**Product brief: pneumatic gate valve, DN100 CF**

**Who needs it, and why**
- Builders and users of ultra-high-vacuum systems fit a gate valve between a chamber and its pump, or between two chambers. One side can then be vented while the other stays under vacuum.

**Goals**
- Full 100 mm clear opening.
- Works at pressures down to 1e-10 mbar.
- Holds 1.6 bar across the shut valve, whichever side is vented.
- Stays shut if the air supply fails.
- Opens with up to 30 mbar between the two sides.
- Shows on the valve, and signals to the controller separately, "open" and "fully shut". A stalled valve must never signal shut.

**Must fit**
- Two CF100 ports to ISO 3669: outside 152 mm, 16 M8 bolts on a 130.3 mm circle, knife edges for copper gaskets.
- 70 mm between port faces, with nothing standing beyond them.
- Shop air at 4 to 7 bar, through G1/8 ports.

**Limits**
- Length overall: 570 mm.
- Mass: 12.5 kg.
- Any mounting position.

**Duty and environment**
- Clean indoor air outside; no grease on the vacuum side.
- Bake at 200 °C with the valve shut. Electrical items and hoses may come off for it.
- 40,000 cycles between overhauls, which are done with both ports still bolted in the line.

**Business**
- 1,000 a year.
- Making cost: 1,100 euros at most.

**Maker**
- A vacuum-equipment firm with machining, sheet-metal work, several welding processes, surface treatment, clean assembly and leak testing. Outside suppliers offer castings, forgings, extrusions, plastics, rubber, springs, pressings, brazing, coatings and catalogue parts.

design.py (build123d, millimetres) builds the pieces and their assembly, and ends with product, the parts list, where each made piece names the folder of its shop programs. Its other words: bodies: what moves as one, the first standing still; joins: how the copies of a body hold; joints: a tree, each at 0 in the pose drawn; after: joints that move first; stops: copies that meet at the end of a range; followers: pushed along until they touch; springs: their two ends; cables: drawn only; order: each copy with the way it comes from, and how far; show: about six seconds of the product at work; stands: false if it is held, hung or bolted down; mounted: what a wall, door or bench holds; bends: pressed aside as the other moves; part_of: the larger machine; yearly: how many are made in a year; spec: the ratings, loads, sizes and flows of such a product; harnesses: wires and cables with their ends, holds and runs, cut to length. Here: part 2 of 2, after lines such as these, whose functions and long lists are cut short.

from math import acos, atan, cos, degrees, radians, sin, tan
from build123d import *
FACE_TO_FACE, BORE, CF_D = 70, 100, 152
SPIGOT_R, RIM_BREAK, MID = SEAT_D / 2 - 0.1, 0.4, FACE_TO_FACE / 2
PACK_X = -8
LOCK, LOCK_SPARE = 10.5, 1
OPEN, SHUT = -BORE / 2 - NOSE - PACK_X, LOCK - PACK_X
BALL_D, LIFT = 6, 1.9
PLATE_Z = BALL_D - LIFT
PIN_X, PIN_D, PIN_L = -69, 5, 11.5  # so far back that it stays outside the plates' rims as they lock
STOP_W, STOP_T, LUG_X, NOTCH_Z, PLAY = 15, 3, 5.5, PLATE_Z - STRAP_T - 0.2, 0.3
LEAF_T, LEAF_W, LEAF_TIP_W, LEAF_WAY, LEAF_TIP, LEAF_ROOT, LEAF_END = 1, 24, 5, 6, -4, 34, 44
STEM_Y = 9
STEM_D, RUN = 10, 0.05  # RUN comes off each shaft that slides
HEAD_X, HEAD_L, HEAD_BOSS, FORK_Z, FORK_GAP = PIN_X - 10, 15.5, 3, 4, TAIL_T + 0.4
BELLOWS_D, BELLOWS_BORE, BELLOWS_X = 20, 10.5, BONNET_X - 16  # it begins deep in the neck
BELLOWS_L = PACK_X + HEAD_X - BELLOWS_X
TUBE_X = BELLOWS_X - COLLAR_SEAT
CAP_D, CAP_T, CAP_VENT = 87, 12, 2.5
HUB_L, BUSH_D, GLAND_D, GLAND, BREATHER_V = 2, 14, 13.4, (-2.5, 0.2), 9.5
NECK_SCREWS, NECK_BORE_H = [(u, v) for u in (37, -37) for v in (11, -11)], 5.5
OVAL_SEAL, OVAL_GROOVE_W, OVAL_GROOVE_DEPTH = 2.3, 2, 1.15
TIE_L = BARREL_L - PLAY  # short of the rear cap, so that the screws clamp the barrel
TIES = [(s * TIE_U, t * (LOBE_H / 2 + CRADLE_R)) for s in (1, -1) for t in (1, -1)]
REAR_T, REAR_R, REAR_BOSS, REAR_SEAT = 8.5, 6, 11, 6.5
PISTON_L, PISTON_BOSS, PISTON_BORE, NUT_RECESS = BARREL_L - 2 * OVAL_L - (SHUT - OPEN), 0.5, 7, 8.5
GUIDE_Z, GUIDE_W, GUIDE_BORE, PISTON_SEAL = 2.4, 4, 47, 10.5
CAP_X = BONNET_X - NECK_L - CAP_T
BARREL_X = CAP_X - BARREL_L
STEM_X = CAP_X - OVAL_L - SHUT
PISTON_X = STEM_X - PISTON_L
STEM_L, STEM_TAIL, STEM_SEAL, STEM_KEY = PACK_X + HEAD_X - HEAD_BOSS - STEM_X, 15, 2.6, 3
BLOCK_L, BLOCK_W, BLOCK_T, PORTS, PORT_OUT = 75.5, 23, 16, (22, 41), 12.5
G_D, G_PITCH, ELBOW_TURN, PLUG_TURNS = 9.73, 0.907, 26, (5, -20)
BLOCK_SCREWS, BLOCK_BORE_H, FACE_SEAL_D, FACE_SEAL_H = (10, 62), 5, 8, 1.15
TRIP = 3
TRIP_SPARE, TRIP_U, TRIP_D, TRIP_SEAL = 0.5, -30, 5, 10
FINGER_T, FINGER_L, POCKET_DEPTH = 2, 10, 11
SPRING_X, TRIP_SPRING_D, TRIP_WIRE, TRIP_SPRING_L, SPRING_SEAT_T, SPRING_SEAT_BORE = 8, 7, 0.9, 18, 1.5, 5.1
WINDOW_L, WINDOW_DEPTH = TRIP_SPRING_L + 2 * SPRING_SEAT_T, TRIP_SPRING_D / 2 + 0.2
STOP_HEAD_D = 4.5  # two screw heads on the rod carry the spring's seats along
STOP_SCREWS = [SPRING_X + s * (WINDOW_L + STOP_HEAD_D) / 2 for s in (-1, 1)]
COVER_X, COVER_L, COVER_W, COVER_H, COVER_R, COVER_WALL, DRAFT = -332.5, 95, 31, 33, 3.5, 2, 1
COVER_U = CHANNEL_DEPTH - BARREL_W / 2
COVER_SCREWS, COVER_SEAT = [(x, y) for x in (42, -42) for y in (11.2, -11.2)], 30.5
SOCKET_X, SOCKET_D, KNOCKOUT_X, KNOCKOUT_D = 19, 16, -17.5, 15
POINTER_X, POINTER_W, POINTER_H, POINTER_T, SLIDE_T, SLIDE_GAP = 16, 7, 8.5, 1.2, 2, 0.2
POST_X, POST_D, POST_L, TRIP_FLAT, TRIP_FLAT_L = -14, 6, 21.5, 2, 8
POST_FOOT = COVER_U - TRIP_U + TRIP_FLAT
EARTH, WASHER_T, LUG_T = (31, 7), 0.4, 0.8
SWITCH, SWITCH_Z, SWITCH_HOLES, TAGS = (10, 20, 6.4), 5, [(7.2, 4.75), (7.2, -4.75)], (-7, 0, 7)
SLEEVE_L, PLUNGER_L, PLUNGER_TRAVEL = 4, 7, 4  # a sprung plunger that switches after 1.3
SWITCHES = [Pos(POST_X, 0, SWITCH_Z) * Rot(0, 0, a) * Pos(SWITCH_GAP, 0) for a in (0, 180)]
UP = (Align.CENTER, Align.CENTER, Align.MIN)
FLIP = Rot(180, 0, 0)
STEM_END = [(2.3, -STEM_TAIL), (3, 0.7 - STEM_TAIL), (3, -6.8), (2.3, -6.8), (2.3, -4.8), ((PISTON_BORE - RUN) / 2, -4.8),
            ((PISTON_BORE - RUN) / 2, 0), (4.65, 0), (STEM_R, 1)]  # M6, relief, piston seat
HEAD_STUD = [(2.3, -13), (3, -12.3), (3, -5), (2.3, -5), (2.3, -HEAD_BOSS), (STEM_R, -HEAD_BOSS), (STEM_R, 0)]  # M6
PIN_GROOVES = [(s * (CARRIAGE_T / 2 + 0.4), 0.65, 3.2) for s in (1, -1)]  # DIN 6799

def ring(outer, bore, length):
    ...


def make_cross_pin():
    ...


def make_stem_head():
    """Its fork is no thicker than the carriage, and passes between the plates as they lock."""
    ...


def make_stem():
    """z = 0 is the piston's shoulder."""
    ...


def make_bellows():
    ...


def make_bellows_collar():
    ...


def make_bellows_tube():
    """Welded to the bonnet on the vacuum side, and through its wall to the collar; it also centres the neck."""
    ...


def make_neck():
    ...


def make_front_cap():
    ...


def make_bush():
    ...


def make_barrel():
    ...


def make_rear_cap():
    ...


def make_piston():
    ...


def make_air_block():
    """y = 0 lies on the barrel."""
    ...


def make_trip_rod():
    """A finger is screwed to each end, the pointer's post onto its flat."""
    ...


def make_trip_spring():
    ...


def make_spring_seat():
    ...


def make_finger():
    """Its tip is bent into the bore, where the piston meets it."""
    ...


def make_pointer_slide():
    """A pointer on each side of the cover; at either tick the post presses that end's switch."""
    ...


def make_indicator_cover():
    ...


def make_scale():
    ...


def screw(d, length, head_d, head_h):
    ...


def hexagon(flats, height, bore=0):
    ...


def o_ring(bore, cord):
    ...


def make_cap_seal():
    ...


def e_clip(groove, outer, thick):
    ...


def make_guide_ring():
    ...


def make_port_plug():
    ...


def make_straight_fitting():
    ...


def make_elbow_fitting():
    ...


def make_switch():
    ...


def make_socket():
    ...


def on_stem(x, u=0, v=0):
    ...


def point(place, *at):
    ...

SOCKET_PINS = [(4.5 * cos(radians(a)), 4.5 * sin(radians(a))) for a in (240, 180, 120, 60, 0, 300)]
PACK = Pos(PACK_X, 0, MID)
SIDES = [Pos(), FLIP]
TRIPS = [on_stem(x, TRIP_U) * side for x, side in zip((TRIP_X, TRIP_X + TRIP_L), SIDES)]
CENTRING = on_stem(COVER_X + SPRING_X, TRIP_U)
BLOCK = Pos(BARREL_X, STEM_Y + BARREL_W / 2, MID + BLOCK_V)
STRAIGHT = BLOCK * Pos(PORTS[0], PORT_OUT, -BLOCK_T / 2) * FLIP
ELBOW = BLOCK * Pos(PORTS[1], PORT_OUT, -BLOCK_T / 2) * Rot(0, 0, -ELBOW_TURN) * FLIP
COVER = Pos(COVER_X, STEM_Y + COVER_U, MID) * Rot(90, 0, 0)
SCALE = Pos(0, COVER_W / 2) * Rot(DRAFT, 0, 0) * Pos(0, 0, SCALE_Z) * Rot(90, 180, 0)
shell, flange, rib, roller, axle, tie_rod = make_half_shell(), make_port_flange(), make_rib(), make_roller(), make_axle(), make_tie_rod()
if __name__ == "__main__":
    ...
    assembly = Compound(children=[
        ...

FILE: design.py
        PACK * Pos(PIN_X, STEM_Y) * make_cross_pin(),  # Cross pin-1
        *[PACK * Pos(PIN_X, STEM_Y, z - 0.3) * Rot(0, 0, -90) * e_clip(3.2, 7, 0.6) for z, _, _ in PIN_GROOVES],  # Pin clip
        on_stem(PACK_X + HEAD_X) * make_stem_head(),  # Stem head-1
        on_stem(STEM_X) * make_stem(),  # Stem-1
        on_stem(BELLOWS_X) * make_bellows(),  # Bellows-1
        on_stem(BELLOWS_X) * FLIP * make_bellows_collar(),  # Bellows collar-1
        on_stem(TUBE_X) * make_bellows_tube(),  # Bellows tube-1
        on_stem(CAP_X + CAP_T) * make_neck(),  # Neck-1
        on_stem(CAP_X) * make_front_cap(),  # Front cap-1
        on_stem(CAP_X + GLAND[1]) * make_bush(),  # Bush-1
        on_stem(CAP_X + sum(GLAND) / 2) * o_ring(10, 2),  # Rod seal-1
        *[on_stem(CAP_X + NECK_BORE_H, *at) * FLIP * screw(4, 35, 7, 4) for at in NECK_SCREWS],  # Neck screw
        on_stem(BARREL_X) * make_barrel(),  # Barrel-1
        *[on_stem(x) * make_cap_seal() for x in (CAP_X - OVAL_SEAL, BARREL_X + OVAL_SEAL)],  # Cap seal
        *[on_stem(CAP_X, *at) * tie_rod for at in TIES],  # Tie rod
        on_stem(BARREL_X) * FLIP * make_rear_cap(),  # Rear cap-1
        *[on_stem(BARREL_X - REAR_SEAT, *at) * FLIP * screw(4, 12, 7, 4) for at in TIES],  # Cap screw
        on_stem(PISTON_X) * make_piston(),  # Piston-1
        on_stem(PISTON_X + PISTON_SEAL) * o_ring(44.5, 3),  # Piston seal-1
        on_stem(PISTON_X + GUIDE_Z) * make_guide_ring(),  # Guide ring-1
        on_stem(STEM_X - STEM_SEAL) * o_ring(5.3, 1),  # Stem seal-1
        on_stem(PISTON_X + NUT_RECESS) * FLIP * hexagon(10, 6, 6),  # Piston nut-1
        BLOCK * make_air_block(),  # Air block-1
        *[BLOCK * Pos(x, FACE_SEAL_H / 2) * Rot(90, 0, 0) * o_ring(5, 1.5) for x in PORTS],  # Block seal
        *[BLOCK * Pos(x, BLOCK_W - BLOCK_BORE_H) * Rot(-90, 0, 0) * screw(4, 25, 7, 4) for x in BLOCK_SCREWS],  # Block screw
        *[BLOCK * Pos(x, PORT_OUT, BLOCK_T / 2) * Rot(0, 0, a) * make_port_plug() for x, a in zip(PORTS, PLUG_TURNS)],  # Port plug
        STRAIGHT * make_straight_fitting(),  # Straight fitting-1
        ELBOW * make_elbow_fitting(),  # Elbow fitting-1
        TRIPS[0] * make_trip_rod(),  # Trip rod-1
        *[at * Pos(0, 0, TRIP_SEAL) * o_ring(3.3, 1) for at in TRIPS],  # Trip seal
        *[at * make_finger() for at in TRIPS],  # Finger
        *[at * FLIP * Pos(0, 0, FINGER_T) * screw(2.5, 6, 4.5, 2.5) for at in TRIPS],  # Finger screw
        CENTRING * Pos(0, 0, -TRIP_SPRING_L / 2) * make_trip_spring(),  # Trip spring-1
        *[CENTRING * side * Pos(0, 0, -WINDOW_L / 2) * make_spring_seat() for side in SIDES],  # Spring seat
        *[COVER * Pos(x, 0, COVER_U - TRIP_U + (TRIP_D - RUN) / 2) * screw(2.5, 4, STOP_HEAD_D, 2.5) for x in STOP_SCREWS],  # Stop screw
        COVER * Pos(POST_X, 0, SLIDE_GAP) * make_pointer_slide(),  # Pointer slide-1
        COVER * Pos(POST_X, 0, POST_FOOT + POST_L) * screw(2.5, 25, 5, 2.1),  # Post screw-1
        COVER * Pos(EARTH) * ring(6, 3.2, WASHER_T),  # Earth washer-1
        COVER * Pos(*EARTH, WASHER_T + LUG_T) * screw(3, 6, 5.6, 2.4),  # Earth screw-1
        COVER * make_indicator_cover(),  # Indicator cover-1
        *[COVER * Pos(POINTER_X) * Rot(0, 0, a) * SCALE * make_scale() for a in (0, 180)],  # Scale
        *[COVER * Pos(x, y, COVER_SEAT) * screw(3, 35, 5.6, 2.4) for x, y in COVER_SCREWS],  # Cover screw
        *[COVER * at * make_switch() for at in SWITCHES],  # Switch
        *[COVER * at * Pos(-SLEEVE_L - PLUNGER_TRAVEL, 0, SWITCH[2] / 2) * Rot(0, 90, 0) * Cylinder(1.5, PLUNGER_L, align=UP)
          for at in SWITCHES],  # Switch plunger
        *[COVER * at * Pos(hole) * FLIP * screw(2.2, 13, 4.2, 1.8) for at in SWITCHES for hole in SWITCH_HOLES],  # Switch screw
        COVER * Pos(SOCKET_X, 0, COVER_H) * make_socket(),  # Socket-1
        COVER * Pos(SOCKET_X, 0, COVER_H - COVER_WALL) * FLIP * hexagon(19, 3, SOCKET_D),  # Socket nut-1
    ])


# ---- The product

def copies(name, *numbers):
    """copies("Rib", 4) is Rib-1 to Rib-4, copies("Rib", 3, 4) is Rib-3 to Rib-4."""
    return [f"{name}-{i}" for i in range(numbers[0] if numbers[1:] else 1, numbers[-1] + 1)]


def put(what, way, travel):
    return {"put": [what] if isinstance(what, str) else what, "from": way, "travel": travel}


def group(name, first, *steps):
    return {"group": name, "steps": [{"put": [first]}, *steps]}


def thread(male, d, pitch, z0, z1, x=0, y=0):
    return {"male": male, "d": d, "pitch": pitch, "from": [x, y, z0], "to": [x, y, z1]}


def slide(name, on, moves, at, axis, span):
    return {"name": name, "type": "slide", "on": on, "moves": moves, "at": at, "axis": axis, "range": span}


FRONT, REAR, FAR, NEAR, ABOVE, BELOW = [1, 0, 0], [-1, 0, 0], [0, 1, 0], [0, -1, 0], [0, 0, 1], [0, 0, -1]
S304, S316, ALU, BRONZE = "stainless steel 304", "stainless steel 316L", "aluminium 6061-T6", "bronze CuSn12"
STEEL, BLACK = "stainless steel", "#2b2d31 anodised"
MADE = {
    **dict.fromkeys(["Half shell", "Port flange", "End wall", "Neck flange", "Crossbar", "Rib", "Bonnet", "Finger", "Trip spring"], (S304, STEEL)),
    **dict.fromkeys(["Carriage", "Roller", "Side roller", "Spring stop", "Strap", "Gate", "Counter plate", "Cross pin", "Stem head",
                     "Stem", "Bellows", "Bellows collar", "Bellows tube"], (S316, STEEL)),
    **dict.fromkeys(["Tie rod", "Trip rod"], ("stainless steel 303", STEEL)),
    **dict.fromkeys(["Neck", "Front cap", "Piston"], (ALU, "aluminium")),
    **dict.fromkeys(["Spring seat", "Bush"], (BRONZE, "bronze")),
    "Axle": ("phosphor bronze", "bronze"), "Gate seal": ("rubber FKM", "black rubber"),  # wrought CuSn8, without lead or zinc
    "Bonnet gasket": ("copper OFHC", "copper"), "Leaf spring": ("stainless spring steel 301", STEEL),
    "Barrel": ("aluminium 6063-T6", BLACK), "Air block": (ALU, BLACK), "Rear cap": ("aluminium A356", "aluminium"),
    "Pointer slide": ("PBT-GF30", "#c8323c plastic"), "Indicator cover": ("PBT-GF30 V0", "black plastic"), "Scale": ("PC", "white plastic"),
}
FASTENERS = {
    "Dowel": "ISO2338 4x16", "Bonnet screw": "ISO4762 M8x16", "Neck screw": "ISO4762 M4x35", "Cap screw": "ISO4762 M4x12",
    "Block screw": "ISO4762 M4x25", "Post screw": "ISO7045 M2.5x25", "Cover screw": "ISO7045 M3x35", "Switch screw": "TAPPING 2.2x13",
    "Earth screw": "ISO7045 M3x6", "Rivet": "RIVET 2.5x5", "Pin clip": "DIN6799 3.2", "Finger screw": "ISO4762 M2.5x6",
    "Stop screw": "ISO4762 M2.5x4",
}
O_RINGS = {"Rod seal": "10x2", "Piston seal": "44.5x3", "Stem seal": "5.3x1", "Block seal": "5x1.5", "Trip seal": "3.3x1"}
G_STUD = [thread(True, G_D, G_PITCH, 0, -5.5)]
MICROSWITCH = "subminiature microswitch with overtravel plunger, changeover, 5 A 250 V"
PIECES = {
    **{name: {"folder": name.lower().replace(" ", "_"), "material": m, "finish": f} for name, (m, f) in MADE.items()},
    **{name: {"bought": kind, "material": S316, "finish": STEEL} for name, kind in FASTENERS.items()},
    **{name: {"bought": f"ORING {size}", "material": "rubber FKM", "finish": "black rubber"} for name, size in O_RINGS.items()},
    "Cap seal": {"bought": "O-ring 60 x 1.5, laid oval", "material": "rubber FKM", "finish": "black rubber"},
    # the welds that stand proud; the others are not drawn
    **{name: {"bought": f"TIG filler ER308L, as laid in a {name.lower()}", "material": "stainless steel 304L", "finish": STEEL}
       for name in ("Flange stitch", "Seam stitch", "Rib tack", "Frame fillet")},
    "Ball": {"bought": "BALL 6", "material": "stainless steel 440C", "finish": STEEL},
    "Piston nut": {"bought": "all-metal lock nut DIN 980 M6", "material": "bolt steel 23MnB4", "finish": "zinc steel", "threads": [thread(False, 6, 1, 0, 6)]},
    "Earth washer": {"bought": "serrated lock washer DIN 6798 A 3.2", "material": S304, "finish": STEEL},
    "Guide ring": {"bought": "split piston guide ring 50 x 47 x 4", "material": "PTFE", "finish": "brown plastic", "flexible": True},
    "Port plug": {"bought": "hexagon plug G1/8, seal-coated", "material": S304, "finish": STEEL, "threads": G_STUD},
    "Straight fitting": {"bought": "push-in fitting G1/8, seal-coated", "material": "brass", "finish": "nickel", "threads": G_STUD},
    "Elbow fitting": {"bought": "elbow compression fitting G1/8, seal-coated", "material": "brass", "finish": "brass", "threads": G_STUD},
    "Switch": {"bought": MICROSWITCH, "material": "PBT-GF30", "finish": "black plastic", "grams": 2},
    "Switch plunger": {"bought": MICROSWITCH, "material": "PBT-GF30", "finish": "white plastic"},
    "Socket": {"bought": "round panel connector, 7 poles, 5 A", "material": "PBT-GF30", "finish": "black plastic", "grams": 9,
               "threads": [thread(True, SOCKET_D, 1, 0, -8)]},
    "Socket nut": {"bought": "panel nut M16x1", "material": "brass", "finish": "nickel", "threads": [thread(False, SOCKET_D, 1, 0, 3)]},
}
PIECES["Leaf spring"]["flexible"] = True
PIECES["Stem head"]["threads"] = [thread(True, 6, 1, HEAD_STUD[2][1], HEAD_STUD[0][1])]
PIECES["Stem"]["threads"] = [thread(False, 6, 1, STEM_L, STEM_L - 12), thread(True, 6, 1, STEM_END[2][1], -STEM_TAIL)]
PIECES["Tie rod"]["threads"] = [thread(True, 5, 0.8, 2, 9), thread(False, 4, 0.7, -TIE_L, 10 - TIE_L)]
PIECES["Front cap"]["threads"] = [thread(False, 5, 0.8, 0, CAP_T, *at) for at in TIES]

CONTACTS = [(end, i, f"{end} {name}") for end in ("closed", "open") for i, name in enumerate(("COM", "NO", "NC"), 1)]
COLOURS = ("brown", "red", "orange", "blue", "white", "grey")
ELBOW_WAY = [sin(radians(ELBOW_TURN)), cos(radians(ELBOW_TURN)), 0]
CENTRE = point(PACK, 0, 0, 0)

product = {
    "name": "DN100 CF pneumatic gate valve",
    "yearly": 1000,
    "pieces": PIECES,
    "bodies": {
        "frame": [],
        # rollers and balls turn freely, and only the bellows' front end rides with the carriage
        "carriage": ["Carriage-1", *copies("Axle", 8), *copies("Roller", 4), *copies("Side roller", 4), *copies("Ball", 12), "Cross pin-1",
                     *copies("Pin clip", 2), "Stem head-1", "Bellows-1", "Stem-1", "Piston-1", "Piston seal-1", "Guide ring-1",
                     "Stem seal-1", "Piston nut-1"],
        "pack": ["Spring stop-1", *copies("Leaf spring", 2), *copies("Rivet", 2)],
        "gate": ["Gate-1", "Gate seal-1", "Strap-1"],
        "counter plate": ["Counter plate-1", "Strap-2"],
        "pointer": ["Trip rod-1", *copies("Trip seal", 2), *copies("Finger", 2), *copies("Finger screw", 2), *copies("Stop screw", 2),
                    "Pointer slide-1", "Post screw-1"],
        "rear seat": ["Spring seat-1"],
        "front seat": ["Spring seat-2"],
        "closed plunger": ["Switch plunger-1"],
        "open plunger": ["Switch plunger-2"],
    },
    "joins": [
        # TIG: flanges tight from inside and stitched outside. The shells are seamed right through along both narrow sides,
        # with a root gap for the shrinkage, over a wedged copper mandrel that holds their inside height and backs the root
        ["Half shell-1", "Half shell-2", "weld"],
        *[[f"Half shell-{i}", other, "weld"] for i in (1, 2)
          for other in (f"Port flange-{i}", "End wall-1", "Neck flange-1", f"Crossbar-{3 - i}", *copies("Rib", 5 - 2 * i, 6 - 2 * i))],
        *[[f"Rib-{i}", other, "weld"] for i in (1, 2, 3, 4) for other in ("Neck flange-1", f"Crossbar-{(i + 1) // 2}")],
        *[[f"Rib tack-{i + 1}", f"Rib-{i // 4 + 1}", "weld"] for i in range(16)],
        *[[f"Flange stitch-{i + 1}", f"Half shell-{i // 5 + 1}", "weld"] for i in range(10)],
        *[[stitch, "Half shell-1", "weld"] for stitch in copies("Seam stitch", 28)],
        *[[f"Frame fillet-{i}", f"Half shell-{3 - i}", "weld"] for i in (1, 2)],
        ["Stem-1", "Stem head-1", "weld"], ["Bellows-1", "Stem head-1", "weld"],
        ["Bellows tube-1", "Bonnet-1", "weld"], ["Bellows collar-1", "Bellows tube-1", "weld"],
        # two spot welds each
        ["Strap-1", "Gate-1", "weld"], ["Strap-2", "Counter plate-1", "weld"],
        ["Gate seal-1", "Gate-1", "overmould"], ["Bush-1", "Front cap-1", "press"],
        *[[pin, "Neck flange-1", "press"] for pin in copies("Dowel", 2)],
        *[[pin, "Carriage-1", "press"] for pin in copies("Axle", 8)],
        *[[plate, "Indicator cover-1", "glue"] for plate in copies("Scale", 2)],
        # high-temperature thread locker
        *[[fixed, "Trip rod-1", "glue"] for fixed in (*copies("Finger screw", 2), *copies("Stop screw", 2))],
    ],
    "joints": [
        slide("stroke", "frame", "carriage", [CAP_X, STEM_Y, MID], FRONT, [OPEN, SHUT]),
        slide("overrun", "carriage", "pack", CENTRE, FRONT, [-LOCK - LOCK_SPARE, 0]),
        # the plates float on the balls, located by their straps between the stop's lugs
        slide("gate lift", "pack", "gate", CENTRE, ABOVE, [0, LIFT]),
        slide("counter lift", "pack", "counter plate", CENTRE, BELOW, [0, LIFT]),
        # toward open the rod takes the spring's front seat along; toward closed it slides through that, and takes the rear one
        slide("open trip", "frame", "front seat", point(CENTRING, 0, 0, TRIP_SPRING_L / 2), REAR, [0, TRIP + TRIP_SPARE]),
        slide("closed trip", "front seat", "pointer", point(CENTRING, 0, 0, TRIP_SPRING_L / 2), FRONT, [0, TRIP + TRIP_SPARE]),
        slide("rear seat", "frame", "rear seat", point(CENTRING, 0, 0, -TRIP_SPRING_L / 2), FRONT, [0, TRIP + TRIP_SPARE]),
        slide("closed switch", "frame", "closed plunger", point(COVER * SWITCHES[0], 0, 0, SWITCH[2] / 2), FRONT, [0, PLUNGER_TRAVEL]),
        slide("open switch", "frame", "open plunger", point(COVER * SWITCHES[1], 0, 0, SWITCH[2] / 2), REAR, [0, PLUNGER_TRAVEL]),
    ],
    "stops": [
        {"joint": "stroke", "at": SHUT, "between": ["Piston-1", "Front cap-1"]},
        {"joint": "stroke", "at": OPEN, "between": ["Piston-1", "Rear cap-1"]},
        {"joint": "overrun", "at": 0, "between": ["Leaf spring-1", "Carriage-1"]},
    ],
    "followers": [
        {"joint": "overrun", "between": ["Spring stop-1", "End wall-1"], "toward": 1},
        {"joint": "gate lift", "between": ["Gate-1", "Ball-1"], "toward": -1},
        {"joint": "counter lift", "between": ["Counter plate-1", "Ball-7"], "toward": -1},
        {"joint": "open trip", "between": ["Finger-1", "Piston-1"], "toward": -1},
        {"joint": "closed trip", "between": ["Finger-2", "Piston-1"], "toward": -1},
        {"joint": "rear seat", "between": ["Spring seat-1", "Stop screw-1"], "toward": -1},
        {"joint": "closed switch", "between": ["Switch plunger-1", "Pointer slide-1"], "toward": -1},
        {"joint": "open switch", "between": ["Switch plunger-2", "Pointer slide-1"], "toward": -1},
    ],
    "bends": [["Leaf spring-1", "Strap-1"], ["Leaf spring-2", "Strap-2"]],
    "springs": [{"copy": "Bellows-1", "from": ["frame", [BELLOWS_X, STEM_Y, MID]], "to": ["carriage", [BELLOWS_X + BELLOWS_L, STEM_Y, MID]]},
                *[{"copy": leaf, "from": ["pack", point(PACK * side, LEAF_END, 0, STOP_T / 2)], "to": [plate, point(PACK * side, 0, 0, PLATE_Z)]}
                  for leaf, side, plate in zip(copies("Leaf spring", 2), SIDES, ("gate", "counter plate"))],
                {"copy": "Trip spring-1", "from": ["rear seat", point(CENTRING, 0, 0, -TRIP_SPRING_L / 2)],
                 "to": ["front seat", point(CENTRING, 0, 0, TRIP_SPRING_L / 2)]}],
    "harnesses": [
        # dry contacts: supply and fuse are the controller's
        {"name": "Position switches", "after": "Switch screw-1",
         "ends": {**{end: {"on": f"Switch-{i + 1}", "by": "solder", "at": point(COVER * SWITCHES[i], SWITCH[0] + 3, 0, SWITCH[2] / 2), "out": way,
                           "pins": {str(n): point(COVER * SWITCHES[i], SWITCH[0] + 3, y, SWITCH[2] / 2) for n, y in enumerate(TAGS, 1)}}
                     for i, (end, way) in enumerate((("closed", FRONT), ("open", REAR)))},
                  "socket": {"on": "Socket-1", "by": "solder", "at": point(COVER, SOCKET_X, 0, COVER_H - 11), "out": FAR,
                             "pins": {str(n): point(COVER, SOCKET_X + x, y, COVER_H - 11) for n, (x, y) in enumerate(SOCKET_PINS, 1)}}},
         "runs": [["closed", 19, "socket"], ["open", 78, point(COVER, -35, 0, 19), point(COVER, POST_X, 0, 21), point(COVER, 4, 0, 17), "socket"]],
         "wires": [[net, f"{end}.{i}", f"socket.{n + 1}", f"AWG22 PTFE {COLOURS[n]}", 5] for n, (end, i, net) in enumerate(CONTACTS)]},
        {"name": "Earth", "after": "Socket nut-1",
         "ends": {"barrel": {"on": "Earth screw-1", "by": "ring M3", "at": point(COVER, *EARTH, WASHER_T), "out": BELOW, "row": NEAR, "after": "Earth screw-1"},
                  "socket": {"on": "Socket-1", "by": "solder", "at": point(COVER, SOCKET_X, 0, COVER_H - 11), "out": FAR,
                             "pins": {"7": point(COVER, SOCKET_X, 0, COVER_H - 11)}}},
         "runs": [["barrel", 80, point(COVER, 34, -9, 22), point(COVER, 33, 8, 22), point(COVER, 26, 3, 11), "socket"]],
         "wires": [["PE", "barrel.1", "socket.7", "AWG20 PTFE green-yellow"]]},
        {"name": "Closing air",
         "ends": {"valve": {"on": "Straight fitting-1", "by": "fitting", "at": point(STRAIGHT, 0, 0, 15), "out": BELOW},
                  "supply": {"by": "open", "at": point(STRAIGHT, -28, 0, 36), "out": FRONT}},
         "runs": [["valve", 40, "supply"]], "cables": [{"kind": "red PU hose 3.2x2", "d": 3.2, "from": "valve", "to": "supply"}]},
        {"name": "Opening air",
         "ends": {"valve": {"on": "Elbow fitting-1", "by": "fitting", "at": point(ELBOW, 0, -23, 9), "out": ELBOW_WAY},
                  "supply": {"by": "open", "at": point(ELBOW, 0, -30, 9), "out": [-c for c in ELBOW_WAY]}},
         "runs": [["valve", 7, "supply"]], "cables": [{"kind": "red PU hose 3.2x2", "d": 3.2, "from": "valve", "to": "supply"}]},
    ],
    "order": [
        {"put": ["Port flange-1"]}, put("Half shell-1", ABOVE, 20), put("End wall-1", ABOVE, 30),
        group("seat half", "Half shell-2", put("Port flange-2", ABOVE, 20)), put("@seat half", ABOVE, 30),
        put("Neck flange-1", REAR, 20), put(copies("Rib", 2), ABOVE, 30), put(copies("Rib", 3, 4), BELOW, 30),
        put("Crossbar-1", ABOVE, 30), put("Crossbar-2", BELOW, 30), put("Frame fillet-1", ABOVE, 30), put("Frame fillet-2", BELOW, 30),
        put(copies("Flange stitch", 5), BELOW, 30), put(copies("Flange stitch", 6, 10), ABOVE, 30),
        put(copies("Seam stitch", 14), FAR, 10), put(copies("Seam stitch", 15, 28), NEAR, 10),
        put(copies("Rib tack", 8), ABOVE, 10), put(copies("Rib tack", 9, 16), BELOW, 10), put(copies("Dowel", 2), REAR, 20),
        group("gate", "Gate-1", put("Strap-1", BELOW, 10), put("Gate seal-1", ABOVE, 10)),
        group("counter plate", "Counter plate-1", put("Strap-2", ABOVE, 10)),
        group("pack", "Carriage-1", put(copies("Roller", 2), FAR, 10), put(copies("Axle", 2), FAR, 20),
              put(copies("Roller", 3, 4), NEAR, 10), put(copies("Axle", 3, 4), NEAR, 20),
              put(copies("Side roller", 4), ABOVE, 10), put(copies("Axle", 5, 8), ABOVE, 20), put("Spring stop-1", ABOVE, 15),
              put("Leaf spring-1", ABOVE, 10), put("Leaf spring-2", BELOW, 10), put(copies("Rivet", 2), ABOVE, 15),
              # a spacer strip, laid across under the leaf, holds it up while its plate slides on, and is drawn out sideways
              {"put": ["@counter plate"], "path": [[0, 0, -3], [-8, 0, 0], [0, 0, -20]]},
              put(copies("Ball", 7, 12), ABOVE, 20), put(copies("Ball", 6), ABOVE, 20),
              {"put": ["@gate"], "path": [[0, 0, 3], [-8, 0, 0], [0, 0, 20]]}),
        group("bonnet", "Bonnet-1", put("Bellows tube-1", REAR, 20)),
        group("insert", "Stem head-1", put("Stem-1", REAR, 20), put("Bellows-1", REAR, 250), put("Bellows collar-1", REAR, 90),
              put("@bonnet", FRONT, 220), put("@pack", FRONT, 30), put("Cross pin-1", ABOVE, 25),
              put(copies("Pin clip", 2), FAR, 15), put("Bonnet gasket-1", FRONT, 310)),
        put("@insert", REAR, 310), put(copies("Bonnet screw", 10), REAR, 30),  # 10 Nm with anti-seize: 600 MPa on the ridges
        group("front cap", "Front cap-1", put("Rod seal-1", FRONT, 25), put("Bush-1", FRONT, 25), put("Cap seal-1", REAR, 10)),
        put("Neck-1", REAR, 90), put("@front cap", REAR, 90), put(copies("Neck screw", 4), REAR, 50),
        put(copies("Tie rod", 4), REAR, 20),
        group("trip rod", "Trip rod-1", put("Trip seal-1", REAR, 15)),
        group("centring", "Trip spring-1", put("Spring seat-1", REAR, 5), put("Spring seat-2", FRONT, 5)),
        group("piston", "Piston-1", put("Piston seal-1", FRONT, 20), put("Guide ring-1", REAR, 15)),
        # the rod is pushed on until its front groove stands free to take its ring, so that no ring passes the windows
        group("barrel", "Barrel-1", put("@piston", REAR, 150), put("@centring", NEAR, 20), put("@trip rod", REAR, 150),
              put("Trip seal-2", FRONT, 15), put(copies("Stop screw", 2), NEAR, 20), put("Finger-1", REAR, 15),
              put("Finger screw-1", REAR, 10), put("Finger-2", FRONT, 15), put("Finger screw-2", FRONT, 10)),
        put("Stem seal-1", REAR, 30), put("@barrel", REAR, 160), put("Piston nut-1", REAR, 130),
        group("rear cap", "Rear cap-1", put("Cap seal-2", FRONT, 10)), put("@rear cap", REAR, 15), put(copies("Cap screw", 4), REAR, 25),
        group("air block", "Air block-1", put("Elbow fitting-1", BELOW, 15), put("Straight fitting-1", BELOW, 15),
              put(copies("Port plug", 2), ABOVE, 15), put(copies("Block seal", 2), NEAR, 10)),
        put("@air block", FAR, 10), put(copies("Block screw", 2), FAR, 35),
        put("Pointer slide-1", NEAR, 20), put("Post screw-1", NEAR, 30),
        group("indicator", "Indicator cover-1", put("Scale-1", ABOVE, 5), put("Scale-2", BELOW, 5), put("Socket-1", NEAR, 20),
              put("Socket nut-1", FAR, 40), put(["Switch-1", "Switch plunger-1"], FAR, 20), put(["Switch-2", "Switch plunger-2"], FAR, 20),
              put(copies("Switch screw", 4), FAR, 25)),
        put("Earth washer-1", NEAR, 10), put("Earth screw-1", NEAR, 15), put("@indicator", NEAR, 25), put(copies("Cover screw", 4), NEAR, 40),
    ],
    "show": [{"move": {"stroke": at}, "seconds": t} for at, t in ((SHUT, 0.8), (OPEN, 2), (OPEN, 0.6), (SHUT - LOCK, 1.6), (SHUT, 1))],
    "stands": False,
    "mounted": copies("Port flange", 2),
    "part_of": "vacuum system",
    "spec": {
        "mates": [["Port flange-1", "CF100 flange", [0, 0, 0], BELOW], ["Port flange-2", "CF100 flange", [0, 0, FACE_TO_FACE], ABOVE],
                  ["Air block-1", "G1/8"]],
        "vacuum": [*copies("Half shell", 2), *copies("Port flange", 2), "End wall-1", "Neck flange-1", "Bonnet-1", "Bellows tube-1",
                   "Bellows collar-1", "Bellows-1", "Gate-1"],
        # 200 C shut and 250 C for the open body; indicator and hoses bear 80 C and come off for the bake
        "mbar": 1e-10, "bake_c": 200, "size": [516, None, FACE_TO_FACE], "grams": 11100,
        "work": [{"drive": "stroke", "by": "fluid", "out": "gate lift", "travel": LIFT, "newtons": 1200, "rated": 785}],  # at 4 bar
        # the gate's 1.6 bar acts only when it is locked, through balls and counter plate onto the flange
        "loads": [{"in": "Barrel-1", "bar": 7}, {"in": "Half shell-1", "bar": 1}, {"on": "Gate-1", "newtons": 1410, "way": BELOW}],
        "flows": [{"of": "vacuum", "bar": 1.6, "in": [0, 0, FACE_TO_FACE - 3], "out": [0, 0, 3],
                   "open": {"stroke": OPEN}, "shut": {"stroke": SHUT}, "bore": BORE},
                  {"of": "air", "bar": 7, "in": point(STRAIGHT, 0, 0, 12), "out": [BARREL_X + 10, STEM_Y, MID], "bore": 2},
                  {"of": "air", "bar": 7, "in": point(ELBOW, 0, -20, 9), "out": [CAP_X - 10, STEM_Y, MID + 20], "bore": 2}],
    },
}
